Subject: Small camera drone that can land on water

Hello,

We sell hobby drones and spares through about sixty model shops. Customers who fly tiny whoops, the palm-sized camera quadcopters with guarded propellers, keep losing them in pools and garden ponds. We want a waterproof one that treats the water as its landing field. We expect to sell 2,000 a year.

It must float either way up, with its propeller blades clear of still water both ways, and get itself upright without anyone wading in. It will drop onto water at up to 3 m/s, upright or inverted, and it gets soaked every flight. A punctured hull must not sink it.

It has to fit the 130 mm square pocket of our carrying case. The flying mass should be 35 g with the pack. We want 3.6 minutes (0.06 h) of mixed flying at a mean draw of 17 W.

Our customers already own the packs: one lithium cell, 3.8 V, 300 mAh, 44 x 16 x 5.8 mm, with a two-pin BT2.0 connector on one end. They must be able to change it at the poolside without tools. The picture goes to their 5.8 GHz goggles, where 25 mW is the legal limit, and control comes from their 2.4 GHz radios. Soldering must be lead-free.

We can pay about 95 euros each, without the pack. Spare propellers and hulls should be cheap enough to hang on a hook.

I understand that you mould and print plastics, mill, turn and route, and cut and bend sheet, and that you buy in castings, rubber parts, springs, circuit boards and catalogue electronics. Use whatever suits.

Could you let us have a proposal, and tell us plainly where it falls short?

Kind regards,
Purchasing, hobby drones

The designer's answer:

**What the water asks for**

Three cases size the craft: hovering, floating either way up, and hitting water at 3 m/s. The slap is about ½ x 1,000 x 3² = 4.5 kPa. If the craft stops within about 5.6 mm, it sees 3² / (2 x 0.0056) = 800 m/s². Heights below are from the hull's underside.

**Decisions**

1. **Let everything get wet.** A dry box needs seals round twelve motor wires and shuts in the speed controllers' heat. I coat the boards with silicone, seal the lens with UV glue and let water drain through. The motors run wet on bronze bushes, without seals.

2. **Put the rotors inside a flat slab.** Floats below the craft work only one way up. An octagonal slab, 116 mm across and 19 mm thick, surrounds the rotors and floats on either face. A 130 mm slab would ride higher, but adds about 3,440 mm² each of deck and floor, or about 2 g with its walls. Mass is the tighter limit.

3. **Make the hull hollow.** The rigid closed-cell polystyrene board that our shop stocks weighs 150 kg/m³. A solid slab of 124 cm³ would weigh 18.6 g. Eight chambers, cut from below and closed by a glued 1.5 mm floor, leave 46.7 cm³, or 7.0 g. The outer wall is 2 mm; deck and bulkheads are 1.5 mm. The foam alone displaces more than the craft's mass, so it floats with every chamber flooded. Light bead foam would save about 5 g, but we don't stock it.

4. **Set the motors between two waterlines.** The hull's plan area is about 67 cm². A mass of 39.6 g gives 5.9 mm of draught, or about 5.6 mm once the immersed cell and frame count. Motor seats at 4.8 mm put the bells' lower edges at 7.2 mm and the lowest blade edge at 10.8 mm, both above the water. Inverted, I estimate 0.7 mm between blades and water; of the rotors, only the hubs and shaft ends dip. Raising the motors would spend that 0.7 mm, and lowering them would spend the roughly 1.5 mm between bells and water.

5. **Right it with its own rotors.** Ballast would cost mass. Reversing two rotors on one side tips the craft about the opposite hull edge. The weight acts 58 mm from that edge and the rotors 81 mm, so they must lift 39.6 x 58 / 81 = 28 g. Running forwards, two rotors give about 32 g by the estimate in point 7; reversed, their blades give less, so this is doubtful until tested.

6. **Fill the motor spacing with propeller.** Motors stand 46 mm apart. The ducts' lips, 43.2 mm across, leave 2.8 mm between them. The propellers measure 34.6 mm over the tips, with 0.9 mm to the duct wall. At equal thrust a 31 mm propeller needs about 12% more power.

7. **Drive them directly.** A careful thrust estimate is 64 g, 1.6 times the weight. Each rotor then needs about 1.2 W of ideal air power, or about 4 W at an assumed 30% efficiency. At 50,000 rpm that is 0.8 mN m. An 0802 motor gives 1.2 mN m rated and 1.7 at peak. Four at 3.5 A draw 14 A; the plug stands 15 A at peak but only 9 A steadily, so full throttle is for bursts. The cell gives 22 A.

8. **Mould the frame in one piece.** Polypropylene is light, tough and takes up almost no water. Ducts, struts, motor seats, board posts and battery bay all form in one straight pull, without slides, which suits the price. Printing 2,000 a year would cost more per piece. Each motor hangs on three struts, 1.1 mm wide and about 1.45 mm deep. On landing, motor and propeller (2.1 g) load them with 1.7 N, which bends each strut to about 10 MPa; polypropylene yields near 30.

9. **Hang the cell below, on a band.** The hull blocks a sliding tray. The cell goes in from beneath between two cheeks, and a silicone band over two horns draws it against two flat seats with about 3.5 N. A landing pulls it down with 8.5 g x 800 m/s² = 6.8 N, less about 3.2 N of water pressure from below. That leaves 3.6 N, so the band may give for an instant; the cheeks still guide the cell, but the band needs a thicker cord.

10. **Float the flight board.** A 29 mm square board, turned 45 degrees, hangs in four silicone dampers that keep motor vibration from its gyro. It carries the speed controllers. Motor plugs and the fuse sit underneath, camera and receiver plugs on top.

11. **Cool the radio in the open.** The video transmitter lies on four legs in the canopy's open back, with air on both faces. The antennas stand free there, and nothing is wired to the canopy. The camera looks up 20 degrees.

**How each piece is made**

- Frame: polypropylene, moulded.
- Hull: routed from 19 mm board in two set-ups, so it needs no foam-moulding tool.
- Hull floor: die-cut from 1.5 mm sheet of the same foam.
- Propellers: natural PA6, moulded, two of each hand. It fills thin blades and stays tight on the shaft when wet.
- Canopy and camera mount: polycarbonate, moulded. The canopy's slanting lens bore is drilled afterwards.
- Flight board: six-layer FR4, lead-free solder, three silicone coats.
- Bought: motors, camera, 25 mW transmitter, receiver, connectors, fuse, dampers, screws, band, tapes and battery.

**Wires and plugs**

- Three wires from each motor run beside the inner strut to a greased plug.
- Two 1.4 mm battery wires loop up between the rear ducts.
- A silicone boot covers the battery connection, and a bead of silicone seals the pack's terminal end.
- The camera and receiver plugs are potted once they have been tested, since they lie under water when the craft is inverted.

**Putting it together**

1. Screw the motors to the frame from below.
2. Fit the dampers to the coated board, lower it over the posts and plug in the motors through the empty bay.
3. Screw on the camera mount; fit receiver, transmitter and camera.
4. Plug in, test and pot. Sleeve the antennas.
5. Slide the canopy over the lens and drive its two screws.
6. Glue the floor into the hull and try it for bubbles in warm water. Push the hull up to the ducts' lips and lay four tapes.
7. Press on the propellers, with a pin behind each shaft through the hole in its seat.
8. Plug in the cell, lay it in and hook the band.

For service, the band rolls off with a fingertip and the cell drops out on its lead. The hull comes off once the tapes are peeled.

**Against the brief**

| Target | Verdict |
|---|---|
| 130 mm square | Met: 116 mm; the antennas stay inside |
| 35 g | Missed: about 39.6 g (bought parts 21.9, mouldings 6.7, hull 7.0, loaded board 3.4, wires and glue 0.6). The hull must be cut solid from bought-in bead foam of 15 kg/m³: 124 cm³ weigh 1.9 g, which brings the craft to 34.5 g and leaves 0.5 g for the wider boot, the thicker band, the second fuse and any catches. Its softer grip on the ducts has to be tested, and so has the water it soaks up, since 0.4% of its volume uses up that 0.5 g. Its seats under the ducts' lips have to be worked out: an upright landing presses on their 320 mm² or so with up to 26 N, or 80 kPa, and such foam should bear only about 70 |
| 3.6 minutes at 17 W | To be tested, probably short: 1.14 Wh at 17 W lasts 4.0 minutes, but the extra mass may raise the draw to about 20 W, or 3.4 minutes; the bead-foam hull takes that mass off again, but the blades needed for righting will draw more for the same thrust. At 19 W, 3.6 minutes would drain the cell flat; with a tenth of its charge kept back, anything above 17 W falls short, so the new blades have to be shaped to hold 17 W |
| Floats either way up | Met by displacement: the closed hull displaces 124 cm³ against 39.6 g |
| Blades clear of still water | Upright met, by about 5 mm. Inverted to be tested: 0.7 mm estimated, perhaps 0.2 with clinging water and tolerances; the lighter hull should add about 0.7 mm, which the new blades mustn't use up |
| Rights itself | Missed: with flat-bottomed blades it is doubtful even on a full cell, and the radio command must reach an antenna 2 to 3 cm under water, which has to be tried at range. The blades need a section that pushes nearly as well backwards, and its shape and strength have to be worked out: at 35 g, two rotors must lift 35 x 58 / 81 = 25 g, to be proved on a thrust stand, and some forward thrust will go |
| Floats when punctured | Met: 46.7 cm³ of foam against 39.6 g |
| 3 m/s landing | To be tested: about 1 MPa estimated in the widest hull panel, which should bear 2; the band must be stronger. Inverted, the 33 g in the hull pull out of it with up to 26 N, and only the foam's grip and the tapes resist: their hold has to be worked out, and catches added if it is under 26 N |
| Soaked every flight | To be tested; the motor bushes need oil after use |
| Customers' pack, no tools | Met for fit (16 mm between cheeks about 17 mm apart) and for changing it; partly missed for water, since each pack they own first needs a silicone seal on its terminal end. A wider, greased boot must cover that end instead; the rear seat leaves it only 2.8 mm of the pack to grip, and a stretched lip hardly presses on the pack's flat faces. So the lip's shape has to be worked out, and the boot needs its own rubber mould and a soaking test |
| 5.8 GHz at 25 mW, 2.4 GHz control, lead-free | Lead-free met, with SAC305 solder. 25 mW isn't shown: the module gives all of it before the antenna's gain, so the radiated power has to be measured and the module turned down to suit. Receiver and video must also match your customers' radios and goggles: which systems do they use? |
| 2,000 a year | Served by mouldings and a routed hull, at about 40 a week; routing and assembly times are still to be worked out |
| 95 euros, cheap spares | Not costed: parts, tools and labour have to be priced before release; the one-pull frame, the hull without a moulding tool and catalogue electronics serve it |

Other trade-offs and open points: there is no switch, and the cell has no protection circuit. A short on the wet board could start a fire, so a 10 A fuse sits under the board, where the plus wire arrives. Mixed flying draws 17 / 3.8 = 4.5 A. Bursts of 14 A are 1.4 times the fuse's rating; it should carry them for some seconds, which has to be tested. At 20 A it opens within 5 s, and the cell gives 22 A. It doesn't guard the plug, the two wires and their joints, which lie ahead of it; a fuse in the plus wire, close behind the plug, has to be worked out. A weaker fault won't blow it, so the coated board must also be soaked under power. The pilot disarms by radio, then pulls the plug. Changing the camera or receiver means cutting silicone off its plug. A new propeller takes an estimated 45 to 110 N to press on, with a pin behind the shaft.

The model below still has the hollow hull, the flat-bottomed blades, the small boot and the weak band. I won't release it until all four are changed and tried, the fuse is tried too, and the points left open above are settled.

design.py (build123d, millimetres) builds the pieces and their assembly, and ends with product, the parts list, where each made piece names the folder of its shop programs. Its other words: bodies: what moves as one, the first standing still; joins: how the copies of a body hold; joints: a tree, each at 0 in the pose drawn; cables: drawn only; order: each copy with the way it comes from, and how far; show: about six seconds of the product at work; in_place: wound, tied or threaded where it sits; yearly: how many are made in a year; spec: the ratings, loads, sizes and flows of such a product; drives: what moves each axis; balances: it walks, flies, swims or balances; tolerances: datums, sizes and fits that matter, by piece. Part 1 of 2:

FILE: design.py
import functools
import math

from build123d import *


# Rotors and hull
MOTOR_XY = 23
DECK = 19  # 13.5 stand above the water
HULL_WIDTH = 116
HULL_CORNER = 22
HULL_EDGE = 0.5
OPENING_R = 22
CUSP_R = 6
GRIP_R = 18.8  # the foam grips the ducts, 0.4 to 0.6 tight on the diameter
WELL_HALF = 32.5  # open middle between the cusps
SEAT_CHAMFER = 1.8  # clears the bell mouths
HULL_WALL, HULL_SKIN = 2, 1.5  # the outer wall; deck, floor, inner wall and bulkheads
CHAMBER_R, CHAMBER_STEP_Z = 3.5, 14  # above the step, the inner wall thickens into the ring that seats the ducts
FLOOR_LIP, FLOOR_GAP, FLOOR_R = 1, 0.15, 5  # the floor lies flush in a rebate, with a glue line round its edge

# Frame
WALL = 0.8
BORE_R = 18.2
DUCT_DRAFT = 0.1
DUCT_Z = 10.7  # lower edge
THROAT_Z = 15.2
LIP_Z = 17.6
LIP_R = 21.6
BELL_R = LIP_Z - THROAT_Z
MOUTH_R = BORE_R + DUCT_DRAFT + BELL_R
SHOULDER_Z = LIP_Z - WALL
ARCH_Z, ARCH_AT, ARCH_LENGTH, ARCH_WIDTH = 14, 24.5, 15, 16  # the walls between front and rear ducts are short
ARCH_FOOT_Z, ARCH_FOOT_LENGTH, ARCH_FOOT_WIDTH = 7, 25, 22
SEAT_Z, SEAT_THICK, SEAT_R, SEAT_HOLE = 4.8, 1.2, 4.8, 3
MOTOR_PCD, MOTOR_SCREW_D, MOTOR_SCREW_HOLE = 6.6, 1.4, 1.6  # 0802 motor base: three M1.4 on 6.6
STRUT_WIDTH, STRUT_DEPTH, STRUT_TOP_Z = 1.1, 1.3, 11
STRUT_HEAD = 5  # width of the gusset that spreads a strut's load into the duct wall
DECK_CUT_Z, DECK_CUT_HALF, DECK_CUT_FLARE = 14.6, 13.7, 2.2  # the board's parts float 0.8 clear
POST_PITCH = 25.5  # whoop board pattern, turned 45 degrees
POST_R = POST_PITCH / math.sqrt(2)
POST_D, POST_PILOT, POST_HEIGHT, POST_LEAD, POST_DRAFT = 2.4, 0.95, 3.5, 1.3, 0.04
WEB_END = 21

# Battery bay: a rubber band draws the cell up against two flat seats, between two cheeks and behind a stop
BAY_THICK, BAY_DRAFT = 0.9, 0.1
BEAM_Y = 11.2  # a micro-USB plug's body of 10.6 x 8.5 passes between the beams and the cheeks
LEDGE_HALF, LEDGE_END = 6, 13.2  # the seats, at the beams' feet
CHEEK_X, CHEEK_Z, CHEEK_HALF, CHEEK_LEAD = 9, 5.2, 3, (0.5, 1.2)  # 0.5 of play a side, and a lead-in of 1.2
WING_LENGTH, WING_ANGLE = 5.9, 32  # the wings tie a cheek to two ducts
HORN_Z, HORN_WIDTH, HORN_LENGTH, NOSE = 7.2, 2, 2.9, 0.8  # the band is rolled off over the nose with a fingertip
STOP_Y, STOP_Z, STOP_HALF, STOP_LEAD = -28.3, 3.4, 5, 1.2  # a flat stop across the cell's front end; the rear is open for a longer pack
KEEL_END = -31.5  # the keel carries the front post and backs the stop

# Motor, from its seat upward
CAN_D, CAN_Z, CAN_TOP, CAN_WALL, CAN_CAP, CAN_EDGE = 10.5, 2.4, 7, 0.35, 0.7, 0.4
SHAFT_D, SHAFT_END, SHAFT_TOP = 1, -0.6, 12.2
BASE_THICK, BASE_R, LOBE_R = 1.9, 2.6, 1.3
TUBE_D, TUBE_TOP, BUSH_D, BUSH_LENGTH, BUSH_PLAY = 2.8, 5.9, 2, 1.5, 0.02
CORE_D, CORE_Z, CORE_THICK, TEETH, TOOTH_WIDTH, SHOE = 8, 3.2, 2, 9, 0.8, 0.4
COIL_R, COIL_LENGTH, COIL_WIDTH, COIL_HEIGHT = 2.3, 1.15, 1.5, 3.2
POLES, AIR_GAP, MAGNET_HEIGHT = 12, 0.15, 2.6
TAB_R, TAB_Z, TAB_THICK, TAB_WIDTH = 4.6, 0.9, 0.6, 3  # terminal tab

# Propeller, 35 mm, from the hub's underside
HUB_D, HUB_HEIGHT, HUB_STRAIGHT, HUB_TAPER, HUB_LEAD = 5, 4.5, 2.2, 0.2, 0.3
HUB_BORE, HUB_BORE_BAND = SHAFT_D - 0.07, 0.03  # pressed onto the 1 mm motor shaft, and still tight when the nylon has swollen in water
BLADES = 3
BLADE_LAND, BLADE_CREST = 0.22, 0.35  # thickness at the edges, and the thickest place as a share of the chord
# Flat-bottomed aerofoils that swell into the hub, stacked on a nearly level line, so that their own pull hardly bends the neck: 12 MPa at 50,000 rpm
# radius, trailing edge y, leading edge y, rise between them, height of the underside's middle, thickness
BLADE_ROWS = [(1.4, -2.0, 2.0, 0.1, 0.1, 1.6), (3.4, -2.0, 1.9, 0.1, 0.1, 0.95), (5, -2.2, 2.0, 0.15, 0.12, 0.85), (6.6, -2.5, 2.2, 0.85, 0.1, 0.75),
              (8.6, -3.0, 2.5, 1.55, -0.05, 0.7), (11, -3.3, 2.6, 1.8, -0.12, 0.68), (14, -3.4, 2.2, 1.45, 0, 0.66), (16.1, -3.0, 1.1, 0.95, 0.2, 0.62),
              (17.15, -2.4, 0.0, 0.5, 0.35, 0.5)]

# Flight board and dampers
BOARD_SIDE, BOARD_THICK, LUG_R, NOTCH_D = 29, 1, 2.5, 3.3  # each lug closes three quarters round its damper
DAMPER_D, DAMPER_SQUEEZE = 4.2, 0.4  # squeezed between the frame and the screwed eye
DAMPER_FLANGE = 1  # the lower one
BOARD_Z = LIP_Z + DAMPER_FLANGE
BOARD_TOP = BOARD_Z + BOARD_THICK
BOARD_TURN = 45
POWER_HOLES, POWER_HOLE = [(10.6, 7.6), (7.6, 10.6)], 1.4  # plus, minus
FUSE_SIZE, FUSE_Y = (6.1, 2.7, 2.7), 9.8  # under the board, beside the plus hole
CONTACT_GRIP = 0.03
# Motor sockets and plugs under the board: Molex PicoBlade, three pins at 1.25
PHASE_R, PHASE_PITCH, PHASE_HOLE, PHASE_PIN = 9.25, 1.25, 0.5, (0.35, 2.3)
PICO_SIZE, PICO_OFFSET, PICO_PLUG, PICO_DEPTH, PICO_KEY = (3.2, 5.5, 4.2), -0.45, (2.2, 4.3, 4), 2.5, 0.5
# Video and radio sockets and plugs on top: JST SUR, five and four pins at 0.8
VIDEO_PINS, RADIO_PINS, SUR_X, SUR_PITCH = 5, 4, 10.2, 0.8
SUR_WIDTH, SUR_HEIGHT, SUR_END, SUR_PLUG, SUR_DEPTH, SUR_KEY = 2, 1.75, 1.5, (1.1, 0.8, 2), 1.3, 0.3
POTTING, LEAD_D = 0.7, 0.4  # silicone over the mated plugs

# Canopy, from its rim upward
CANOPY_Z = LIP_Z + POST_HEIGHT
CANOPY_WALL = 1.05
# height, centre y, radii at even angles from the snout round to the tail
CANOPY_ROWS = [
    (0.0, 0.0, (21.6, 19.9, 14.9, 13.4, 13.9, 16.0, 17.3, 15.8, 14.0, 13.7, 15.2, 19.0, 21.9)),
    (1.4, 0.0, (21.3, 19.3, 14.6, 13.0, 13.2, 14.5, 15.3, 14.4, 13.4, 13.3, 14.9, 18.6, 21.4)),
    (2.9, 0.0, (20.2, 18.2, 14.1, 12.5, 12.4, 13.0, 13.5, 13.1, 12.7, 12.9, 14.6, 17.7, 20.2)),
    (4.3, 0.0, (18.3, 16.7, 13.5, 12.0, 11.6, 11.8, 12.0, 12.0, 12.0, 12.5, 14.1, 16.6, 18.4)),
    (6.1, 0.0, (15.3, 14.4, 12.6, 11.3, 10.8, 10.7, 10.8, 10.8, 11.1, 11.8, 13.2, 14.8, 15.7)),
    (8.5, -1.0, (11.6, 11.5, 11.0, 10.3, 9.8, 9.5, 9.5, 9.6, 9.9, 10.7, 11.7, 12.6, 13.0)),
    (10.9, -2.5, (8.6, 8.7, 8.9, 8.9, 8.6, 8.4, 8.3, 8.3, 8.6, 9.0, 9.5, 9.9, 10.0)),
    (12.8, -3.8, (6.5, 6.6, 6.9, 7.1, 7.2, 7.1, 7.0, 6.9, 6.9, 7.0, 7.1, 7.2, 7.2)),
    (14.2, -4.9, (4.6, 4.7, 4.9, 5.2, 5.4, 5.4, 5.3, 5.1, 4.9, 4.8, 4.7, 4.6, 4.6)),
    (15.1, -5.6, (2.7, 2.7, 2.8, 3.0, 3.1, 3.2, 3.2, 3.1, 2.9, 2.8, 2.7, 2.6, 2.6)),
    (15.5, -6.0, (0.8, 0.8, 0.8, 0.8, 0.8, 0.8, 0.8, 0.8, 0.8, 0.8, 0.8, 0.8, 0.8))]
EAR_R, EAR_THICK, EAR_HOLE, EAR_ROOT = 1.8, 1, 1.3, 15.6
VENT_Y, VENT_END, VENT_HALF, VENT_R, VENT_DRAFT = 2.5, 11, 7, 3, 1  # the back is open down to the rim, for cooling air and the antennas

# Camera, along its axis from the front glass
LENS_Y, LENS_Z, CAMERA_TILT = -11.5, 31.6, 20
LENS_D, LENS_LENGTH, LENS_PLAY = 8, 3, 0.4
GLASS_D, GLASS_DEPTH, GLASS_GAP, GLASS_CURVE = 6.4, 0.4, 0.2, 11
BARREL_D, HOLDER_AT, HOLDER_SIDE = 7, 5.5, 8.5  # M7 lens
SENSOR_AT, SENSOR_SIZE, SENSOR_CORNER, SENSOR_PARTS = 10, (11, 10, 1), 1.8, (6, 6, 0.6)
BEAD = 0.6

# Camera mount and radio modules
MOUNT_THICK, MOUNT_HALF, MOUNT_FRONT, EYE_R = 1.1, 4.6, -9.5, 1.7
MOUNT_LIFT = 0.4  # the plate stands on its eyes, clear of the floating board's parts
MOUNT_TOP = MOUNT_LIFT + MOUNT_THICK
WINDOW_Y, WINDOW_SIZE = -3.2, (5.4, 10, 1)  # drains the cradle
CRADLE_X, CRADLE_DRAFT = 3.8, 0.08
PAD_SIZE = (8, 8, 0.5)
TRANSMITTER_SIZE, RECEIVER_SIZE, MODULE_BOARD = (13, 14, 1.8), (10, 10, 1.6), 0.7
RECEIVER_Y, RECEIVER_Z = 7.5, CANOPY_Z + MOUNT_TOP + PAD_SIZE[2]
TRANSMITTER_Y, TRANSMITTER_Z, TRANSMITTER_TILT = 9.4, 27.2, 20  # it lies in the canopy's open back on four legs, with air on both faces
LEG_X, LEG_LENGTH, LEG_YS, LEG_LIP = 5.9, 2.4, (3.8, 12), 0.7

# Antennas: foot of the sleeve, direction, sleeve length, tip
SLEEVE_D, ANTENNA_D = 1, 0.6
VIDEO_ANTENNA = ((-4.2, 5.1, 31.1), (-15.8, 5.4, 8.0), 16.5, (-31.2, 12, 40.2))
RADIO_ANTENNA = ((2, 3, 32), (2.9, 7.3, 8.0), 10, (7.2, 13.5, 40))

# Battery with a BT2.0 socket
CELL_WIDTH, CELL_LENGTH, CELL_THICK, CELL_EDGE, CELL_TOP = 16, 44, 5.8, 0.5, 9
CELL_Y = -28  # its front end
CELL_Z = CELL_TOP - CELL_THICK
BT_SIZE, BT_PIN_D, BT_PIN_PITCH, BT_PIN_LENGTH, BT_PLUG_LENGTH = (6.2, 4.5, 3.6), 1, 2.6, 3.5, 5.5
BT_CUP_D, BT_GRIP = 1.8, 0.01
SEAL_SIZE, BT_RIB = (13, 1.8, 5.2), (7.6, 0.6, 4.2)
BOOT_WALL, BOOT_LAP, BOOT_GRIP, BOOT_POTTING = 0.5, 2.5, 0.1, 1.5  # a silicone tube on the plug: one end slides over the socket, the other is potted
POWER_WIRE_D, POWER_BEND = 1.4, 4.25
BAND_D, BAND_Y, BAND_BEND, BAND_GRIP = 1.5, 3, 1, 0.1

# Tapes that keep the frame in the hull
TAPE_THICK, TAPE_SPAN = 0.25, 54
TAPE_PLACES = [(1, 1, 45), (-1, 1, 135), (-1, -1, 180), (1, -1, 0)]

# Screws: shank, length, head diameter, head height, pitch
MOTOR_SCREW = (MOTOR_SCREW_D, 3, 2.5, 0.8, 0.3)
POST_SCREW = (1.2, 4, 2.4, 0.6, 0.4)

# Rotor, side in x, side in y, direction of the inner strut, hand (1 is anticlockwise from above)
ROTORS = [("rear left", 1, 1, 225, 1), ("rear right", -1, 1, 315, -1), ("front right", -1, -1, 45, 1), ("front left", 1, -1, 135, -1)]

ON_BASE = (Align.CENTER, Align.CENTER, Align.MIN)
CUSP_AT = MOTOR_XY + math.sqrt((OPENING_R + CUSP_R) ** 2 - MOTOR_XY ** 2)
CAMERA_PLACE = Location((0, LENS_Y, LENS_Z), (90 - CAMERA_TILT, 0, 0))
TRANSMITTER_PLACE = Location((0, TRANSMITTER_Y, TRANSMITTER_Z), (-TRANSMITTER_TILT, 0, 0))
DUCT_PLACES = [Location((sx * MOTOR_XY, sy * MOTOR_XY, 0), (0, 0, turn)) for _, sx, sy, turn, _ in ROTORS]


def turned(points, angle):
    c, s = math.cos(math.radians(angle)), math.sin(math.radians(angle))
    return [(c * x - s * y, s * x + c * y) for x, y in points]


def hull_outline(inset=0, radius=0):
    with BuildSketch() as outline:
        slab = Rectangle(HULL_WIDTH - 2 * inset, HULL_WIDTH - 2 * inset)
        chamfer(slab.vertices(), HULL_CORNER - inset * (2 - math.sqrt(2)))
        if radius:
            fillet(outline.vertices(), radius)
    return outline.sketch


def hull_plan(inset=0, radius=0):
    outline = hull_outline(inset, radius)
    with BuildSketch() as plan:
        add(outline)
        with GridLocations(2 * MOTOR_XY, 2 * MOTOR_XY, 2, 2):
            Circle(GRIP_R, mode=Mode.SUBTRACT)
        Rectangle(2 * WELL_HALF, 2 * WELL_HALF, mode=Mode.SUBTRACT)
    return plan.sketch


def chamber_core(opening_r):
    """Through the centres of a chamber's corners. It lies between the bulkhead behind a cusp and the one on a diagonal."""
    outline, off = hull_outline(HULL_WALL + CHAMBER_R), HULL_SKIN / 2 + CHAMBER_R
    slant = off * math.sqrt(2)
    with BuildSketch() as core:
        add(outline)
        Polygon((MOTOR_XY, off), (HULL_WIDTH, off), (HULL_WIDTH, HULL_WIDTH - slant), (MOTOR_XY, MOTOR_XY - slant), align=None, mode=Mode.INTERSECT)
        with Locations((MOTOR_XY, MOTOR_XY)):
            Circle(opening_r + HULL_SKIN + CHAMBER_R, mode=Mode.SUBTRACT)
    return core.sketch


def chamber_plan(opening_r):
    core = chamber_core(opening_r)
    with BuildSketch() as plan:
        offset(core, amount=CHAMBER_R)
    return plan.sketch


def hull_chambers():
    """The two chambers behind one cusp."""
    lower, upper = chamber_plan(GRIP_R), chamber_plan(OPENING_R)
    with BuildPart() as chambers:
        extrude(lower, amount=CHAMBER_STEP_Z, dir=(0, 0, 1))
        extrude(upper, amount=DECK - HULL_SKIN, dir=(0, 0, 1))
        mirror(about=Plane.XZ)
    return chambers.part


def make_hull():
    plan, rebate, chambers = hull_plan(), hull_outline(FLOOR_LIP, FLOOR_R), hull_chambers()
    with BuildPart() as hull:
        extrude(plan, amount=DECK)
        chamfer(hull.faces().sort_by(Axis.Z)[-1].outer_wire().edges(), HULL_EDGE)
        with BuildSketch(Plane.XY.offset(SHOULDER_Z)):
            with BuildLine():
                for quarter in range(4):
                    start, far, end, tip, beyond = turned(opening_quarter(), 90 * quarter)
                    ThreePointArc(start, far, end)
                    ThreePointArc(end, tip, beyond)
            make_face()
        extrude(amount=DECK - SHOULDER_Z, mode=Mode.SUBTRACT)
        with Locations((0, 0, SHOULDER_Z - SEAT_CHAMFER)), GridLocations(2 * MOTOR_XY, 2 * MOTOR_XY, 2, 2):
            Cone(GRIP_R, GRIP_R + SEAT_CHAMFER, SEAT_CHAMFER, align=ON_BASE, mode=Mode.SUBTRACT)
        extrude(rebate, amount=HULL_SKIN, mode=Mode.SUBTRACT)
        with PolarLocations(0, 4):
            add(chambers, mode=Mode.SUBTRACT)
    return hull.part


def make_hull_floor():
    plan = hull_plan(FLOOR_LIP + FLOOR_GAP, FLOOR_R)
    with BuildPart() as floor:
        extrude(plan, amount=HULL_SKIN)
    return floor.part


def opening_quarter():
    """Points along one rotor opening and the cusp that follows it."""
    share = CUSP_R / (OPENING_R + CUSP_R)
    along, across = CUSP_AT + (MOTOR_XY - CUSP_AT) * share, MOTOR_XY * share
    far = MOTOR_XY + OPENING_R / math.sqrt(2)
    return [(along, across), (far, far), (across, along), (0, CUSP_AT - CUSP_R), (-across, along)]


def frame_arches():
    with BuildPart() as arch:
        for z, length, width in ((ARCH_FOOT_Z, ARCH_FOOT_LENGTH, ARCH_FOOT_WIDTH), (ARCH_Z, ARCH_LENGTH, ARCH_WIDTH)):
            with BuildSketch(Plane.XY.offset(z)), Locations((ARCH_AT, 0)):
                Rectangle(length, width)
        loft()
    return [arch.part.rotate(Axis.Z, turn) for turn in (0, 180)]


def frame_deck_cut():
    with BuildPart() as cut:
        for z, half in ((DECK_CUT_Z, DECK_CUT_HALF), (LIP_Z, DECK_CUT_HALF + DECK_CUT_FLARE)):
            with BuildSketch(Plane.XY.offset(z)):
                Rectangle(2 * half, 2 * half)
        loft()
    return cut.part


def frame_horn_window():
    """The room above a horn."""
    root = CHEEK_X + BAY_THICK / 2
    with BuildPart() as window:
        for z, grow in ((HORN_Z, 0), (DECK_CUT_Z, BAY_DRAFT)):
            with BuildSketch(Plane.XY.offset(z)), Locations((root - grow, 0)):
                Rectangle(HORN_LENGTH + BAY_DRAFT + 5 * grow, HORN_WIDTH + 2 * BAY_DRAFT + 8 * grow, align=(Align.MIN, Align.CENTER))
        loft()
    return window.part


def frame_ledge_window():
    """The room above a seat."""
    root = BEAM_Y + BAY_THICK / 2
    with BuildPart() as window:
        for z, grow in ((CELL_TOP + WALL, 0), (DECK_CUT_Z, BAY_DRAFT)):
            with BuildSketch(Plane.XY.offset(z)), Locations((0, root - grow)):
                Rectangle(2 * (LEDGE_HALF + BAY_DRAFT + 3 * grow), LEDGE_END - root + BAY_DRAFT + 4 * grow, align=(Align.CENTER, Align.MIN))
        loft()
    return window.part


def frame_gusset():
    """The duct wall, carried down round a strut's head."""
    foot = STRUT_TOP_Z - STRUT_DEPTH
    with BuildPart() as gusset:
        with BuildSketch(Plane.XY.offset(foot)):
            Circle(BORE_R + WALL)
            Circle(BORE_R, mode=Mode.SUBTRACT)
        extrude(amount=DUCT_Z - foot)
        with BuildSketch(Plane.YZ):
            Polygon((-WALL, foot), (WALL, foot), (STRUT_HEAD / 2, DUCT_Z), (-STRUT_HEAD / 2, DUCT_Z), align=None)
        extrude(amount=LIP_R, mode=Mode.INTERSECT)
    return gusset.part


def frame_duct():
    throat, gusset = BORE_R + DUCT_DRAFT, frame_gusset()
    with BuildPart() as duct:
        with BuildSketch(Plane.XZ):
            with BuildLine():
                Polyline((throat, THROAT_Z), (BORE_R, DUCT_Z), (BORE_R + WALL, DUCT_Z), (throat + WALL, THROAT_Z))
                RadiusArc((throat + WALL, THROAT_Z), (MOUTH_R, SHOULDER_Z), BELL_R - WALL)
                Polyline((MOUTH_R, SHOULDER_Z), (LIP_R, SHOULDER_Z), (LIP_R, LIP_Z), (MOUTH_R, LIP_Z))
                RadiusArc((throat, THROAT_Z), (MOUTH_R, LIP_Z), BELL_R)
            make_face()
        revolve(axis=Axis.Z)
        foot, head = SEAT_R - WALL, BORE_R + WALL - DUCT_DRAFT
        for k in range(3):
            with BuildSketch(Plane.XZ.rotated((0, 0, 120 * k))):
                Polygon((foot, SEAT_Z - SEAT_THICK), (SEAT_R + WALL, SEAT_Z - SEAT_THICK), (head, STRUT_TOP_Z - STRUT_DEPTH), (head, STRUT_TOP_Z),
                        (BORE_R, STRUT_TOP_Z), (SEAT_R, SEAT_Z), (foot, SEAT_Z), align=None)
            extrude(amount=STRUT_WIDTH / 2, both=True)
        with PolarLocations(0, 3):
            add(gusset)
        with BuildSketch(Plane.XY.offset(SEAT_Z)):
            Circle(SEAT_R)
            Circle(SEAT_HOLE / 2, mode=Mode.SUBTRACT)
            with PolarLocations(MOTOR_PCD / 2, 3, 60):
                Circle(MOTOR_SCREW_HOLE / 2, mode=Mode.SUBTRACT)
        extrude(amount=-SEAT_THICK)
    return duct.part


def frame_cheek():
    """One side of the battery bay: a flat cheek between two slanting wings."""
    angle, inner = math.radians(WING_ANGLE), CHEEK_X - BAY_THICK / 2
    end_x, end_y = CHEEK_X + WING_LENGTH * math.sin(angle), CHEEK_HALF + WING_LENGTH * math.cos(angle)
    with BuildPart() as cheek:
        for z, half in ((CHEEK_Z, BAY_THICK / 2), (DECK_CUT_Z, BAY_THICK / 2 + BAY_DRAFT)):
            knee, across, along = half * math.tan(angle / 2), half * math.cos(angle), half * math.sin(angle)
            side = [(CHEEK_X + half, CHEEK_HALF - knee), (end_x + across, end_y - along), (end_x - across, end_y + along), (CHEEK_X - half, CHEEK_HALF + knee)]
            with BuildSketch(Plane.XY.offset(z)):
                Polygon(*side, *[(x, -y) for x, y in side[::-1]], align=None)
        loft()
        with BuildSketch(Plane.YZ):
            side = [(CHEEK_HALF - 1, CHEEK_Z), (end_y - 1, DUCT_Z + WALL), (end_y + 1, DUCT_Z + WALL), (end_y + 1, LIP_Z)]
            Polygon(*side, *[(-y, z) for y, z in side[::-1]], align=None)
        extrude(amount=CELL_WIDTH, mode=Mode.INTERSECT)
        with BuildSketch(Plane.XZ):
            Polygon((inner + CHEEK_LEAD[0], CHEEK_Z), (inner - CHEEK_LEAD[0], CHEEK_Z + 2 * CHEEK_LEAD[1]), (inner - CHEEK_LEAD[0], CHEEK_Z), align=None)
        extrude(amount=BEAM_Y, both=True, mode=Mode.SUBTRACT)
    return cheek.part


def frame_horn():
    root = CHEEK_X + BAY_THICK / 2
    tip = root + HORN_LENGTH
    with BuildPart() as horn:
        with BuildSketch(Plane.XZ):
            Polygon((root - BAY_DRAFT, CHEEK_Z), (tip, HORN_Z - NOSE), (tip, HORN_Z + NOSE), (tip - NOSE, HORN_Z + NOSE), (tip - 1.5 * NOSE, HORN_Z), (root - BAY_DRAFT, HORN_Z), align=None)
        extrude(amount=HORN_WIDTH / 2, both=True)
    return horn.part


def frame_beam():
    """A beam from duct to duct, with a flat seat for the cell at its foot."""
    half = BAY_THICK / 2
    reach = MOTOR_XY - math.sqrt((BORE_R + WALL / 2) ** 2 - (MOTOR_XY - BEAM_Y) ** 2)
    with BuildPart() as beam:
        with BuildSketch(Plane.YZ):
            Polygon((BEAM_Y - half, CELL_TOP), (BEAM_Y + half, CELL_TOP), (BEAM_Y + half + BAY_DRAFT, DECK_CUT_Z), (BEAM_Y - half - BAY_DRAFT, DECK_CUT_Z), align=None)
        extrude(amount=reach, both=True)
        with Locations((0, BEAM_Y, CELL_TOP)):
            Box(2 * LEDGE_HALF, LEDGE_END - BEAM_Y, WALL, align=(Align.CENTER, Align.MIN, Align.MIN))
    return beam.part


def frame_stop():
    """A wall between the front ducts, carried down across the cell's end."""
    middle, top = BORE_R + DUCT_DRAFT + WALL / 2, LIP_Z - WALL / 2
    with BuildPart() as bore:
        with BuildSketch(Plane.XZ):
            with BuildLine():
                RadiusArc((middle, THROAT_Z), (MOUTH_R, top), BELL_R - WALL / 2)
                Polyline((MOUTH_R, top), (MOUTH_R, LIP_Z), (0, LIP_Z), (0, 0), (middle - 2 * DUCT_DRAFT, 0), (middle, THROAT_Z))
            make_face()
        revolve(axis=Axis.Z)
    with BuildPart() as stop:
        with BuildSketch(Plane.YZ):
            back = STOP_Y - BAY_THICK
            Polygon((STOP_Y - BAY_THICK / 2, STOP_Z), (STOP_Y, STOP_Z + STOP_LEAD), (STOP_Y + 1.5 * BAY_DRAFT, top), (back - 1.5 * BAY_DRAFT, top), (back, STOP_Z), align=None)
        extrude(amount=STOP_HALF + WALL, both=True)
        with BuildSketch(Plane.XZ):
            Trapezoid(2 * (STOP_HALF + BAY_DRAFT * 2), 2 * top, 89.3, align=(Align.CENTER, Align.MAX), rotation=180)
        extrude(amount=WELL_HALF, mode=Mode.INTERSECT)
        with Locations((MOTOR_XY, -MOTOR_XY), (-MOTOR_XY, -MOTOR_XY)):
            add(bore.part, mode=Mode.SUBTRACT)
    return stop.part


def frame_keel():
    """A rib between the front ducts, clear of the cell: it carries a post, and turns down behind the stop."""
    behind = STOP_Y - BAY_THICK / 2
    with BuildPart() as keel:
        with BuildSketch(Plane.YZ):
            Polygon((-LEDGE_END - 1, DUCT_Z), (behind, DUCT_Z), (behind, STOP_Z + STOP_LEAD), (behind - BAY_THICK, STOP_Z + STOP_LEAD), (KEEL_END, DUCT_Z),
                    (KEEL_END - BAY_DRAFT, DECK_CUT_Z), (-WEB_END, DECK_CUT_Z), (-WEB_END, SHOULDER_Z), (-LEDGE_END - 1 + BAY_DRAFT, SHOULDER_Z), align=None)
        extrude(amount=BAY_THICK, both=True)
        with BuildSketch(Plane.XZ):
            half = WALL / 2
            Polygon((-half, STOP_Z), (half, STOP_Z), (half + 1.5 * BAY_DRAFT, SHOULDER_Z), (-half - 1.5 * BAY_DRAFT, SHOULDER_Z), align=None)
        extrude(amount=WELL_HALF, both=True, mode=Mode.INTERSECT)
    return keel.part


def make_frame():
    duct, cheek, horn, beam, stop, keel = frame_duct(), frame_cheek(), frame_horn(), frame_beam(), frame_stop(), frame_keel()
    horn_window, ledge_window = frame_horn_window(), frame_ledge_window()
    with BuildPart() as frame:
        with Locations(*DUCT_PLACES):
            add(duct)
        add(frame_arches(), mode=Mode.SUBTRACT)
        with BuildSketch(Plane.XY.offset(SHOULDER_Z)):
            with PolarLocations((DECK_CUT_HALF + WEB_END) / 2, 4):
                Rectangle(WEB_END - DECK_CUT_HALF, 2 * DAMPER_D)
            with GridLocations(2 * MOTOR_XY, 2 * MOTOR_XY, 2, 2):
                Circle((MOUTH_R + LIP_R) / 2, mode=Mode.SUBTRACT)
        extrude(amount=WALL)
        add(stop)
        add(keel)
        add(frame_deck_cut(), mode=Mode.SUBTRACT)
        with PolarLocations(0, 2):
            add(cheek)
            add(beam)
            add(horn_window, mode=Mode.SUBTRACT)
            add(ledge_window, mode=Mode.SUBTRACT)
            add(horn)
        with Locations((0, 0, LIP_Z)), PolarLocations(POST_R, 4):
            Cone(POST_D / 2, POST_D / 2 - POST_DRAFT, POST_HEIGHT, align=ON_BASE)
        with Locations((0, 0, SHOULDER_Z)), PolarLocations(POST_R, 4):
            Cone((POST_PILOT - POST_DRAFT) / 2, (POST_PILOT + POST_DRAFT) / 2, POST_HEIGHT + WALL, align=ON_BASE, mode=Mode.SUBTRACT)
        with Locations((0, 0, CANOPY_Z)), PolarLocations(POST_R, 4):
            Cone(POST_PILOT / 2, POST_LEAD / 2, POST_LEAD - POST_PILOT, align=(Align.CENTER, Align.CENTER, Align.MAX), mode=Mode.SUBTRACT)
    return frame.part


def blade_section(row):
    r, back, front, rise, middle, thick = row
    z = middle - rise / 2
    crest = (front - BLADE_CREST * (front - back), z + (1 - BLADE_CREST) * rise + thick)
    with BuildSketch(Plane.YZ.offset(r)) as section:
        with BuildLine():
            Polyline((back, z + BLADE_LAND), (back, z), (front, z + rise), (front, z + rise + BLADE_LAND))
            Spline((front, z + rise + BLADE_LAND), crest, (back, z + BLADE_LAND))
        make_face()
    return section.sketch


def make_propeller_ccw():
    sections = [blade_section(row) for row in BLADE_ROWS]
    with BuildPart() as blade:
        loft(sections)
    with BuildPart() as propeller:
        with BuildSketch(Plane.XZ):
            Polygon((0, 0), (HUB_D / 2, 0), (HUB_D / 2, HUB_STRAIGHT), (HUB_D / 2 - HUB_TAPER, HUB_HEIGHT), (0, HUB_HEIGHT), align=None)
        revolve(axis=Axis.Z)
        with Locations((0, 0, HUB_HEIGHT)):
            Hole(HUB_BORE / 2, HUB_HEIGHT)
        Cone(HUB_BORE / 2 + HUB_TAPER, HUB_BORE / 2, HUB_LEAD, align=ON_BASE, mode=Mode.SUBTRACT)
        with PolarLocations(0, BLADES, 60):
            add(blade.part)
    return propeller.part


def make_propeller_cw():
    other = make_propeller_ccw()
    with BuildPart() as propeller:
        mirror(other, about=Plane.XZ)
    return propeller.part


def canopy_rings(wall):
    """Points round each level of the canopy, from the tail, moved inward by wall."""
    rings = []
    for z, centre, radii in CANOPY_ROWS:
        around = [*radii[:0:-1], *radii[:-1]]
        angles = [math.pi * (2 * k / len(around) - 1) for k in range(len(around))]
        rings.append([Vector(r * math.sin(a), centre - r * math.cos(a), z) for r, a in zip(around, angles)])
    if not wall:
        return rings
    moved = []
    for i, ring in enumerate(rings):
        below, above = rings[max(i - 1, 0)], rings[min(i + 1, len(rings) - 1)]
        normals = [(ring[(k + 1) % len(ring)] - ring[k - 1]).cross(above[k] - below[k]).normalized() for k in range(len(ring))]
        drop = wall * sum(n.Z for n in normals) / len(ring)
        moved.append([p - Vector(n.X, n.Y, 0) * ((wall - drop * n.Z) / (n.X ** 2 + n.Y ** 2)) - Vector(0, 0, drop) for p, n in zip(ring, normals)])
    return moved


@functools.cache
def canopy_body(wall=0.0):
    levels = [Face(Wire(Edge.make_spline(ring, periodic=True, parameters=list(range(len(ring) + 1))))) for ring in canopy_rings(wall)]
    with BuildPart() as body:
        loft(levels)
    return body.part


def canopy_ears():
    with BuildPart() as ears:
        with BuildSketch():
            with PolarLocations((POST_R + EAR_ROOT - EAR_R) / 2, 2):
                SlotCenterToCenter(POST_R - EAR_ROOT + EAR_R, 2 * EAR_R)
        extrude(amount=EAR_THICK)
    return ears.part


def canopy_lens_bore():
    with BuildPart() as bore:
        with Locations(Location((0, 0, -CANOPY_Z)) * CAMERA_PLACE * Location((0, 0, -HOLDER_AT + 1))):
            Cylinder((LENS_D + LENS_PLAY) / 2, LENS_D, align=ON_BASE)
    return bore.part


def canopy_vent():
    top = CANOPY_ROWS[-1][0]
    with BuildPart() as vent:
        for z, grow in ((0, 0), (top, VENT_DRAFT)):
            with BuildSketch(Plane.XY.offset(z)), Locations((0, VENT_Y - grow)):
                RectangleRounded(2 * (VENT_HALF + grow), 2 * (WEB_END + grow), VENT_R + grow, align=(Align.CENTER, Align.MIN))
        loft()
        with BuildSketch(Plane.YZ):
            Polygon((VENT_END, 0), (2 * WEB_END, 0), (2 * WEB_END, top), (VENT_END - VENT_DRAFT, top), align=None)
        extrude(amount=WEB_END, both=True)
    return vent.part


def make_canopy():
    outside, inside, ears, bore, vent = canopy_body(), canopy_body(CANOPY_WALL), canopy_ears(), canopy_lens_bore(), canopy_vent()
    with BuildPart() as canopy:
        add(outside)
        add(ears)
        add(inside, mode=Mode.SUBTRACT)
        add(bore, mode=Mode.SUBTRACT)
        add(vent, mode=Mode.SUBTRACT)
        with Locations((0, 0, EAR_THICK)), PolarLocations(POST_R, 2):
            Hole(EAR_HOLE / 2, EAR_THICK)
    return canopy.part


def on_camera(back, up, x=0):
    """The point that lies back from the front glass and up from the camera's axis."""
    return (CAMERA_PLACE * Location((x, up, -back))).position


def on_transmitter(x, y, z):
    return (TRANSMITTER_PLACE * Location((x, y, z))).position


def mount_legs():
    """Four legs with sloping tops; a lip on each rear one stops the transmitter."""
    under = lambda y: TRANSMITTER_Z - CANOPY_Z - (y - TRANSMITTER_Y) * math.tan(math.radians(TRANSMITTER_TILT))
    lip = on_transmitter(0, TRANSMITTER_SIZE[1] / 2 + 0.1, LEG_LIP) - Vector(0, 0, CANOPY_Z)
    front, rear = LEG_YS
    with BuildPart() as legs:
        with BuildSketch(Plane.YZ):
            y0, y1 = front - LEG_LENGTH / 2, front + LEG_LENGTH / 2
            Polygon((y0, MOUNT_TOP), (y1, MOUNT_TOP), (y1 - CRADLE_DRAFT, under(y1 - CRADLE_DRAFT)), (y0 + CRADLE_DRAFT, under(y0 + CRADLE_DRAFT)), align=None)
            Polygon((rear, MOUNT_TOP), (lip.Y + MOUNT_THICK + CRADLE_DRAFT, MOUNT_TOP), (lip.Y + MOUNT_THICK, lip.Z), (lip.Y, lip.Z), (lip.Y - CRADLE_DRAFT, under(lip.Y - CRADLE_DRAFT)),
                    (rear + CRADLE_DRAFT, under(rear + CRADLE_DRAFT)), align=None)
        extrude(amount=2 * LEG_X, both=True)
        with BuildSketch(Plane.XZ):
            for x in (-LEG_X, LEG_X):
                half = MOUNT_THICK / 2
                Polygon((x - half - CRADLE_DRAFT, MOUNT_TOP), (x + half + CRADLE_DRAFT, MOUNT_TOP), (x + half, under(0)), (x - half, under(0)), align=None)
        extrude(amount=POST_R, both=True, mode=Mode.INTERSECT)
    return legs.part


def make_camera_mount():
    legs = mount_legs()
    wide, end = LEG_X + MOUNT_THICK / 2 + 2 * CRADLE_DRAFT, legs.bounding_box().max.Y + CRADLE_DRAFT
    rest, sensor_edge, sensor_back = -HOLDER_SIDE / 2, -SENSOR_SIZE[1] / 2 - 0.2, SENSOR_AT + SENSOR_SIZE[2]
    notch = [on_camera(*p) for p in ((HOLDER_AT, rest), (SENSOR_AT - 0.9, rest), (SENSOR_AT - 0.3, sensor_edge), (sensor_back, sensor_edge), (sensor_back, 0))]
    notch = [(p.Y, p.Z - CANOPY_Z) for p in notch]
    top_y, top_z = notch[-1]
    with BuildPart() as cradle:
        with BuildSketch(Plane.YZ):
            Polygon((MOUNT_FRONT + 0.5, MOUNT_TOP), (top_y + 2 * MOUNT_THICK, MOUNT_TOP), (top_y + MOUNT_THICK, top_z), *notch[::-1], align=None)
        extrude(amount=MOUNT_HALF, both=True)
        with BuildSketch(Plane.XZ):
            for x in (-CRADLE_X, CRADLE_X):
                half = MOUNT_THICK / 2
                Polygon((x - half - CRADLE_DRAFT, 0), (x + half + CRADLE_DRAFT, 0), (x + half, top_z), (x - half, top_z), align=None)
        extrude(amount=POST_R, both=True, mode=Mode.INTERSECT)
    with BuildPart() as mount:
        with BuildSketch(Plane.XY.offset(MOUNT_LIFT)):
            SlotCenterToCenter(2 * POST_R, 2 * EYE_R, rotation=90)
            neck, waist = POST_R - EYE_R, LEG_YS[0] - LEG_LENGTH
            side = [(EYE_R, -neck), (MOUNT_HALF, MOUNT_FRONT), (MOUNT_HALF, waist - 2), (wide, waist), (wide, end)]
            Polygon(*side, *[(-x, y) for x, y in side[::-1]], align=None)
            with Locations((0, WINDOW_Y)):
                RectangleRounded(*WINDOW_SIZE, mode=Mode.SUBTRACT)
        extrude(amount=MOUNT_THICK)
        add(cradle.part)
        add(legs)
        with PolarLocations(POST_R, 2, 90):
            Cylinder(EYE_R, MOUNT_LIFT, align=ON_BASE)
        with Locations((0, 0, MOUNT_TOP)), PolarLocations(POST_R, 2, 90):
            Hole(EAR_HOLE / 2, MOUNT_TOP)
    return mount.part


def phase_holes(edge):
    return turned([(PHASE_R, k * PHASE_PITCH) for k in (-1, 0, 1)], 90 * edge)


def make_flight_board():
    with BuildPart() as board:
        with BuildSketch():
            Rectangle(BOARD_SIDE, BOARD_SIDE)
            with GridLocations(POST_PITCH, POST_PITCH, 2, 2):
                Circle(LUG_R)
                Circle(NOTCH_D / 2, mode=Mode.SUBTRACT)
            with PolarLocations(POST_R, 4, 45):
                Rectangle(LUG_R + 1, LUG_R + 1, rotation=-45, align=(Align.MIN, Align.MIN), mode=Mode.SUBTRACT)
        extrude(amount=BOARD_THICK)
        with BuildSketch():
            for holes, d in (([p for edge in range(4) for p in phase_holes(edge)], PHASE_HOLE), (POWER_HOLES, POWER_HOLE)):
                with Locations(*holes):
                    Circle(d / 2)
        extrude(amount=BOARD_THICK, mode=Mode.SUBTRACT)
    return board.part


def make_fuse():
    with BuildPart() as fuse:
        Box(*FUSE_SIZE, align=ON_BASE)
    return fuse.part


def make_motor_stator():
    with BuildPart() as stator:
        with BuildSketch():
            Circle(BASE_R)
            with PolarLocations(MOTOR_PCD / 4, 3, 60):
                SlotCenterToCenter(MOTOR_PCD / 2, 2 * LOBE_R)
            with PolarLocations(MOTOR_PCD / 2, 3, 60):
                Circle(MOTOR_SCREW_D / 2, mode=Mode.SUBTRACT)
        extrude(amount=BASE_THICK)
        with Locations((BASE_R - 0.6, 0, TAB_Z)):
            Box(TAB_R - BASE_R + 0.6, TAB_WIDTH, TAB_THICK, align=(Align.MIN, Align.CENTER, Align.MIN))
        Cylinder(TUBE_D / 2, TUBE_TOP, align=ON_BASE)
        with BuildSketch(Plane.XY.offset(CORE_Z)):
            Circle(CORE_D / 2)
            Circle(CORE_D / 2 - SHOE, mode=Mode.SUBTRACT)
            with PolarLocations(CORE_D / 2, TEETH, 180 / TEETH):
                Rectangle(3 * SHOE, TOOTH_WIDTH, mode=Mode.SUBTRACT)
            with PolarLocations((CORE_D - SHOE) / 4, TEETH):
                Rectangle((CORE_D - SHOE) / 2, TOOTH_WIDTH)
            Circle(TUBE_D / 2 + SHOE)
        extrude(amount=CORE_THICK)
        Cylinder(BUSH_D / 2, TUBE_TOP, align=ON_BASE, mode=Mode.SUBTRACT)
    return stator.part


def make_motor_winding():
    middle = CORE_Z + CORE_THICK / 2
    with BuildPart() as winding:
        for k in range(TEETH):
            with BuildSketch(Plane.YZ.rotated((0, 0, 360 * k / TEETH)).offset(COIL_R)), Locations((0, middle)):
                RectangleRounded(COIL_WIDTH, COIL_HEIGHT, 0.6)
                Rectangle(TOOTH_WIDTH, CORE_THICK, mode=Mode.SUBTRACT)
            extrude(amount=COIL_LENGTH)
        with BuildSketch(Plane.XY.offset(middle - COIL_HEIGHT / 2 - 0.1)):  # star point
            Circle(COIL_R + 0.7)
            Circle(COIL_R + 0.3, mode=Mode.SUBTRACT)
        extrude(amount=0.3)
    return winding.part


def make_motor_bush():
    with BuildPart() as bush:
        with BuildSketch():
            Circle(BUSH_D / 2)
            Circle((SHAFT_D + BUSH_PLAY) / 2, mode=Mode.SUBTRACT)
        extrude(amount=BUSH_LENGTH)
    return bush.part


def make_motor_rotor():
    can, shaft, hub, ring = CAN_D / 2, SHAFT_D / 2, BUSH_D / 2 - 0.05, 0.3
    with BuildPart() as rotor:
        with BuildSketch(Plane.XZ):
            Polygon((0, SHAFT_END), (shaft, SHAFT_END), (shaft, -ring - BUSH_PLAY), (hub, -ring - BUSH_PLAY), (hub, -BUSH_PLAY), (shaft, -BUSH_PLAY),
                    (shaft, TUBE_TOP + BUSH_PLAY), (hub, TUBE_TOP + BUSH_PLAY), (hub, CAN_TOP - CAN_CAP), (can - CAN_WALL, CAN_TOP - CAN_CAP), (can - CAN_WALL, CAN_Z),
                    (can, CAN_Z), (can, CAN_TOP - CAN_EDGE), (can - CAN_EDGE, CAN_TOP), (shaft, CAN_TOP), (shaft, SHAFT_TOP - 0.2), (shaft - 0.2, SHAFT_TOP), (0, SHAFT_TOP), align=None)
        revolve(axis=Axis.Z)
        with BuildSketch(Plane.XY.offset(CORE_Z + (CORE_THICK - MAGNET_HEIGHT) / 2)):
            Circle(can - CAN_WALL / 2)
            Circle(CORE_D / 2 + AIR_GAP, mode=Mode.SUBTRACT)
            with PolarLocations(CORE_D / 2 + SHOE, POLES):
                Rectangle(2 * (can - CAN_WALL - CORE_D / 2 - SHOE), SHOE, mode=Mode.SUBTRACT)
        extrude(amount=MAGNET_HEIGHT)
        with Locations((0, 0, CAN_TOP)), PolarLocations((HUB_D / 2 + can - CAN_EDGE) / 2, 6):  # cooling and drain holes
            Hole(0.8, CAN_CAP)
    return rotor.part


def screw(d, length, head_d, head_height, pitch):
    with BuildPart() as part:
        Cylinder(head_d / 2, head_height, align=ON_BASE)
        fillet(part.edges().sort_by(Axis.Z)[-1], head_height / 2)
        Cylinder(d / 2, length, align=(Align.CENTER, Align.CENTER, Align.MAX))
        with BuildSketch(Plane.XY.offset(head_height)):  # cross recess
            Rectangle(1.1 * d, d / 4)
            Rectangle(d / 4, 1.1 * d)
        extrude(amount=-0.7 * head_height, mode=Mode.SUBTRACT)
    return part.part


def make_motor_screw():
    return screw(*MOTOR_SCREW)


def make_post_screw():
    return screw(*POST_SCREW)


def make_damper():
    bore, waist, rim = POST_D / 2, NOTCH_D / 2, DAMPER_D / 2
    foot, top = -DAMPER_SQUEEZE / 2, POST_HEIGHT + DAMPER_SQUEEZE / 2  # at its free height
    with BuildPart() as damper:
        with BuildSketch(Plane.XZ) as section:
            Polygon((bore, foot), (rim, foot), (rim, DAMPER_FLANGE), (waist, DAMPER_FLANGE), (waist, DAMPER_FLANGE + BOARD_THICK),
                    (rim, DAMPER_FLANGE + BOARD_THICK), (rim, top), (bore, top), align=None)
            fillet([v for v in section.vertices().group_by(Axis.X)[-1] if not 0 < v.Y < POST_HEIGHT], 0.3)
        revolve(axis=Axis.Z)
    return damper.part


def make_camera():
    below = (Align.CENTER, Align.CENTER, Align.MAX)
    with BuildPart() as camera:
        Cylinder(LENS_D / 2, LENS_LENGTH, align=below)
        chamfer(camera.edges().sort_by(Axis.Z)[-1], 0.25)
        Cylinder(GLASS_D / 2, GLASS_DEPTH, align=below, mode=Mode.SUBTRACT)
        with BuildSketch(Plane.XZ):  # front glass
            with BuildLine():
                rim = (GLASS_D / 2 - GLASS_GAP, -GLASS_DEPTH)
                RadiusArc((0, 0), rim, GLASS_CURVE)
                Polyline(rim, (0, -GLASS_DEPTH), (0, 0))
            make_face()
        revolve(axis=Axis.Z)
        with Locations((0, 0, -LENS_LENGTH)):
            Cylinder(BARREL_D / 2, HOLDER_AT - LENS_LENGTH, align=below)
        with BuildSketch(Plane.XY.offset(-HOLDER_AT)):
            holder = Rectangle(HOLDER_SIDE, HOLDER_SIDE)
            chamfer(holder.vertices().group_by(Axis.Y)[-1], SENSOR_CORNER)
        extrude(amount=HOLDER_AT - SENSOR_AT)
        with BuildSketch(Plane.XY.offset(-SENSOR_AT)):
            sensor = Rectangle(*SENSOR_SIZE[:2])
            chamfer(sensor.vertices().group_by(Axis.Y)[-1], SENSOR_CORNER)
        extrude(amount=-SENSOR_SIZE[2])
        with Locations((0, 0, -SENSOR_AT - SENSOR_SIZE[2])):
            Box(*SENSOR_PARTS, align=below)
    return camera.part


def make_lens_seal():
    with BuildPart() as bead:
        with BuildSketch(Plane.XZ):
            Polygon((BARREL_D / 2, 0), (BARREL_D / 2 + BEAD, 0), (BARREL_D / 2, BEAD), align=None)
        revolve(axis=Axis.Z)
    return bead.part


def make_glass_seal():
    with BuildPart() as bead:
        with BuildSketch(Plane.XZ):
            Polygon((GLASS_D / 2 - GLASS_GAP, 0), (GLASS_D / 2, 0), (GLASS_D / 2, GLASS_DEPTH / 2), align=None)
        revolve(axis=Axis.Z)
    return bead.part


def module(size):
    with BuildPart() as part:
        with BuildSketch():
            RectangleRounded(size[0], size[1], 1)
        extrude(amount=MODULE_BOARD)
        Box(size[0] - 3, size[1] - 3, size[2], align=ON_BASE)
    return part.part


def make_video_transmitter():
    return module(TRANSMITTER_SIZE)


def make_receiver():
    return module(RECEIVER_SIZE)


def make_foam_pad():
    with BuildPart() as pad:
        Box(*PAD_SIZE, align=ON_BASE)
    return pad.part


def keyed(width, length, key):
    """A plug's section, with two corners cut so that it goes in one way only."""
    with BuildSketch() as section:
        outline = Rectangle(width, length)
        chamfer(outline.vertices().group_by(Axis.X)[0], key)
    return section.sketch


def make_motor_socket():
    section = keyed(PICO_PLUG[0], PICO_PLUG[1] - CONTACT_GRIP, PICO_KEY)
    with BuildPart() as socket:
        Box(*PICO_SIZE, align=ON_BASE)
        with BuildSketch():
            add(section)
        extrude(amount=PICO_DEPTH, mode=Mode.SUBTRACT)
        with Locations((-PICO_OFFSET, 0, PICO_SIZE[2])), GridLocations(0, PHASE_PITCH, 1, 3):
            Cylinder(PHASE_PIN[0] / 2, PHASE_PIN[1], align=ON_BASE)
    return socket.part


def make_motor_plug():
    section = keyed(*PICO_PLUG[:2], PICO_KEY)
    with BuildPart() as plug:
        extrude(section, amount=PICO_PLUG[2])
        chamfer(plug.edges().group_by(Axis.Z)[-1], 0.3)
    return plug.part


def sur_sizes(pins):
    """Socket and plug."""
    span = (pins - 1) * SUR_PITCH
    return (SUR_WIDTH, span + 2 * SUR_END, SUR_HEIGHT), (SUR_PLUG[0], span + 2 * SUR_PLUG[1], SUR_PLUG[2])


def sur_socket(pins):
    size, plug = sur_sizes(pins)
    section = keyed(plug[0], plug[1] - CONTACT_GRIP, SUR_KEY)
    with BuildPart() as socket:
        Box(*size, align=ON_BASE)
        with BuildSketch(Plane.XY.offset(SUR_HEIGHT)):
            add(section)
        extrude(amount=-SUR_DEPTH, mode=Mode.SUBTRACT)
    return socket.part


def sur_plug(pins):
    _, size = sur_sizes(pins)
    section = keyed(*size[:2], SUR_KEY)
    with BuildPart() as plug:
        extrude(section, amount=size[2])
        chamfer(plug.edges().group_by(Axis.Z)[0], 0.15)
    return plug.part


def sur_potting(pins):
    """Silicone over a mated plug, from the board up round its wires."""
    size, plug = sur_sizes(pins)
    section, top = keyed(*plug[:2], SUR_KEY), SUR_HEIGHT - SUR_DEPTH + plug[2]
    with BuildPart() as potting:
        with BuildSketch():
            RectangleRounded(size[0] + 2 * POTTING, size[1] + 2 * POTTING, POTTING)
        extrude(amount=top + POTTING)
        chamfer(potting.edges().group_by(Axis.Z)[-1], 0.9 * POTTING)
        Box(*size, align=ON_BASE, mode=Mode.SUBTRACT)
        extrude(section, amount=top, mode=Mode.SUBTRACT)
        with Locations((0, 0, top)), GridLocations(0, SUR_PITCH, 1, pins):
            Cylinder(LEAD_D / 2, POTTING, align=ON_BASE, mode=Mode.SUBTRACT)
    return potting.part


def make_camera_socket():
    return sur_socket(VIDEO_PINS)


def make_camera_plug():
    return sur_plug(VIDEO_PINS)


def make_camera_plug_seal():
    return sur_potting(VIDEO_PINS)


def make_receiver_socket():
    return sur_socket(RADIO_PINS)


def make_receiver_plug():
    return sur_plug(RADIO_PINS)


def make_receiver_plug_seal():
    return sur_potting(RADIO_PINS)


def sleeve(length):
    with BuildPart() as part:
        with BuildSketch():
            Circle(SLEEVE_D / 2)
            Circle(ANTENNA_D / 2, mode=Mode.SUBTRACT)
        extrude(amount=length)
    return part.part


def make_video_antenna_sleeve():
    return sleeve(VIDEO_ANTENNA[2])


def make_radio_antenna_sleeve():
    return sleeve(RADIO_ANTENNA[2])


def bt_section(plane, grow=0.0):
    """BT2.0 housing: its rounded side is the minus pole."""
    with BuildSketch(plane) as section:
        Rectangle(BT_SIZE[0] + 2 * grow, BT_SIZE[2] + 2 * grow)
        fillet(section.vertices().group_by(Axis.X)[-1], 0.4 + grow)
        fillet(section.vertices().group_by(Axis.X)[0], 1.5 + grow)
    return section.sketch

def make_battery():
    housing = bt_section(Plane.XZ)
    with BuildPart() as battery:
        Box(CELL_WIDTH, CELL_LENGTH, CELL_THICK, align=(Align.CENTER, Align.MAX, Align.CENTER))
        fillet(battery.edges(), CELL_EDGE)
        extrude(housing, amount=BT_SIZE[1], dir=(0, 1, 0))
        with Locations((0, SEAL_SIZE[1] / 2, 0)):
            Box(*BT_RIB)
        with Locations(Plane.XZ.offset(-BT_SIZE[1])), GridLocations(BT_PIN_PITCH, 0, 2, 1):
            Cylinder((BT_PIN_D - BT_GRIP) / 2, BT_PIN_LENGTH, align=ON_BASE, mode=Mode.SUBTRACT)
    return battery.part


def make_battery_seal():
    housing = bt_section(Plane.XZ)
    with BuildPart() as seal:
        Box(*SEAL_SIZE, align=(Align.CENTER, Align.MIN, Align.CENTER))
        chamfer(seal.edges().group_by(Axis.Y)[-1], CELL_EDGE)
        extrude(housing, amount=SEAL_SIZE[1], dir=(0, 1, 0), mode=Mode.SUBTRACT)
        with Locations((0, SEAL_SIZE[1] / 2, 0)):
            Box(*BT_RIB, mode=Mode.SUBTRACT)
    return seal.part


def make_battery_plug():
    housing = bt_section(Plane.XZ)
    with BuildPart() as plug:
        extrude(housing, amount=BT_PLUG_LENGTH, dir=(0, 1, 0))
        with Locations(Plane.XZ.offset(-BT_PLUG_LENGTH)), GridLocations(BT_PIN_PITCH, 0, 2, 1):
            Cylinder(BT_CUP_D / 2, BT_PLUG_LENGTH, align=ON_BASE, mode=Mode.SUBTRACT)
    return plug.part


def make_plug_pin():
    with BuildPart() as pin:
        with Locations(Plane.XZ.offset(-BT_PLUG_LENGTH)):
            Cylinder(BT_CUP_D / 2, BT_PLUG_LENGTH - 0.3, align=ON_BASE)
            Cylinder(BT_PIN_D / 2, BT_PLUG_LENGTH + BT_PIN_LENGTH - 0.2, align=ON_BASE)
        fillet(pin.edges().sort_by(Axis.Y)[0], 0.3)
    return pin.part


def make_plug_boot():
    """As stretched over the plug, from the mating face."""
    mouth = Plane.XZ.offset(BOOT_LAP)
    outside, inside = bt_section(mouth, BOOT_WALL), bt_section(mouth, -BOOT_GRIP)
    with BuildPart() as boot:
        for section, mode in ((outside, Mode.ADD), (inside, Mode.SUBTRACT)):
            extrude(section, amount=BOOT_LAP + BT_PLUG_LENGTH + BOOT_POTTING, dir=(0, 1, 0), mode=mode)
    return boot.part


def make_plug_seal():
    """Silicone in the boot's rear end, over the solder cups and round the wires."""
    inside, rise = bt_section(Plane.XZ, -BOOT_GRIP), BOOT_POTTING / (2 * POWER_BEND)
    with BuildPart() as seal:
        extrude(inside, amount=BOOT_POTTING, dir=(0, 1, 0))
        for side in (-1, 1):
            with Locations(Plane((side * BT_PIN_PITCH / 2, 0, 0), z_dir=(0, 1, rise))):
                Cylinder(POWER_WIRE_D / 2, 3 * BOOT_POTTING, mode=Mode.SUBTRACT)
    return seal.part


def make_battery_band():
    """As stretched: twice under the cell, and over a horn on each side."""
    off = BAND_D / 2 - BAND_GRIP
    x = CHEEK_X + BAY_THICK / 2 + BAND_D / 2 + BAY_DRAFT
    quarter = [(CELL_WIDTH / 2 + off / 2, BAND_Y, CELL_Z - off), (x, (BAND_Y + HORN_WIDTH) / 2, CHEEK_Z - off / 2), (x, HORN_WIDTH / 2 + off + BAY_DRAFT, HORN_Z + off)]
    half = [*quarter, *[(x, -y, z) for x, y, z in quarter[::-1]]]
    with BuildPart() as band:
        with BuildLine() as path:
            FilletPolyline((0, BAND_Y, CELL_Z - off), *half, (0, -BAND_Y, CELL_Z - off), radius=BAND_BEND)
        with BuildSketch(Plane.YZ), Locations((BAND_Y, CELL_Z - off)):
            Circle(BAND_D / 2)
        sweep(path=path.wire())
        mirror(about=Plane.YZ)
    return band.part


def make_hull_tape():
    throat, t = BORE_R + DUCT_DRAFT, TAPE_THICK
    with BuildPart() as tape:
        with BuildSketch(Plane.XZ.rotated((0, 0, -TAPE_SPAN / 2))):
            with BuildLine():
                RadiusArc((throat, THROAT_Z), (MOUTH_R, LIP_Z), BELL_R)
                Polyline((MOUTH_R, LIP_Z), (OPENING_R, LIP_Z), (OPENING_R, DECK), (OPENING_R - t, DECK), (OPENING_R - t, LIP_Z + t), (MOUTH_R, LIP_Z + t))
                RadiusArc((throat - t, THROAT_Z), (MOUTH_R, LIP_Z + t), BELL_R + t)
                Line((throat - t, THROAT_Z), (throat, THROAT_Z))
            make_face()
        revolve(axis=Axis.Z, revolution_arc=TAPE_SPAN)
    return tape.part


MOTOR_PLACES = [place * Location((0, 0, SEAT_Z)) for place in DUCT_PLACES]
POSTS = [(POST_R, 0), (-POST_R, 0), (0, -POST_R), (0, POST_R)]
CELL_END = Vector(0, CELL_Y + CELL_LENGTH, CELL_Z + CELL_THICK / 2)
MATING_FACE = CELL_END + Vector(0, BT_SIZE[1], 0)
PICO_PLACES = [Location((0, 0, BOARD_Z - PICO_SIZE[2]), (0, 0, BOARD_TURN + 90 * edge)) * Location((PHASE_R + PICO_OFFSET, 0, 0)) for edge in range(4)]
PICO_PLUG_Z = PICO_DEPTH - PICO_PLUG[2]
VIDEO_SOCKET, RADIO_SOCKET = Location((SUR_X, 0, BOARD_TOP)), Location((-SUR_X, 0, BOARD_TOP), (0, 0, 180))
SUR_PLUG_Z = SUR_HEIGHT - SUR_DEPTH

if __name__ == "__main__":
    stator, winding, bush, rotor = make_motor_stator(), make_motor_winding(), make_motor_bush(), make_motor_rotor()
    ccw, cw, motor_screw, post_screw = make_propeller_ccw(), make_propeller_cw(), make_motor_screw(), make_post_screw()
    damper, pin, tape, motor_socket, motor_plug = make_damper(), make_plug_pin(), make_hull_tape(), make_motor_socket(), make_motor_plug()
    on_can = Location((0, 0, CAN_TOP))
    under_seat = [Location((x, y, -SEAT_THICK), (180, 0, 0)) for k in range(3) for x, y in turned([(MOTOR_PCD / 2, 0)], 60 + 120 * k)]
    assembly = Compound(children=[
        Location((0, 0, 0)) * make_frame(),  # Frame-1
        Location((0, 0, 0)) * make_hull(),  # Hull-1
        Location((0, 0, 0)) * make_hull_floor(),  # Hull floor-1
        *[place * stator for place in MOTOR_PLACES],  # Motor stator
        *[place * winding for place in MOTOR_PLACES],  # Motor winding
        *[place * Location((0, 0, z)) * bush for place in MOTOR_PLACES for z in (0, TUBE_TOP - BUSH_LENGTH)],  # Motor bush
        *[place * rotor for place in MOTOR_PLACES],  # Motor rotor
        *[place * hole * motor_screw for place in MOTOR_PLACES for hole in under_seat],  # Motor screw
        *[place * on_can * ccw for place in MOTOR_PLACES[0::2]],  # Propeller CCW
        *[place * on_can * cw for place in MOTOR_PLACES[1::2]],  # Propeller CW
        Location((0, 0, BOARD_Z), (0, 0, BOARD_TURN)) * make_flight_board(),  # Flight board-1
        Location((0, FUSE_Y, BOARD_Z - FUSE_SIZE[2])) * make_fuse(),  # Fuse-1
        *[Location((x, y, LIP_Z)) * damper for x, y in POSTS],  # Damper
        *[place * motor_socket for place in PICO_PLACES],  # Motor socket
        *[place * Location((0, 0, PICO_PLUG_Z)) * motor_plug for place in PICO_PLACES],  # Motor plug
        VIDEO_SOCKET * make_camera_socket(),  # Camera socket-1
        VIDEO_SOCKET * Location((0, 0, SUR_PLUG_Z)) * make_camera_plug(),  # Camera plug-1
        VIDEO_SOCKET * make_camera_plug_seal(),  # Camera plug seal-1
        RADIO_SOCKET * make_receiver_socket(),  # Receiver socket-1
        RADIO_SOCKET * Location((0, 0, SUR_PLUG_Z)) * make_receiver_plug(),  # Receiver plug-1
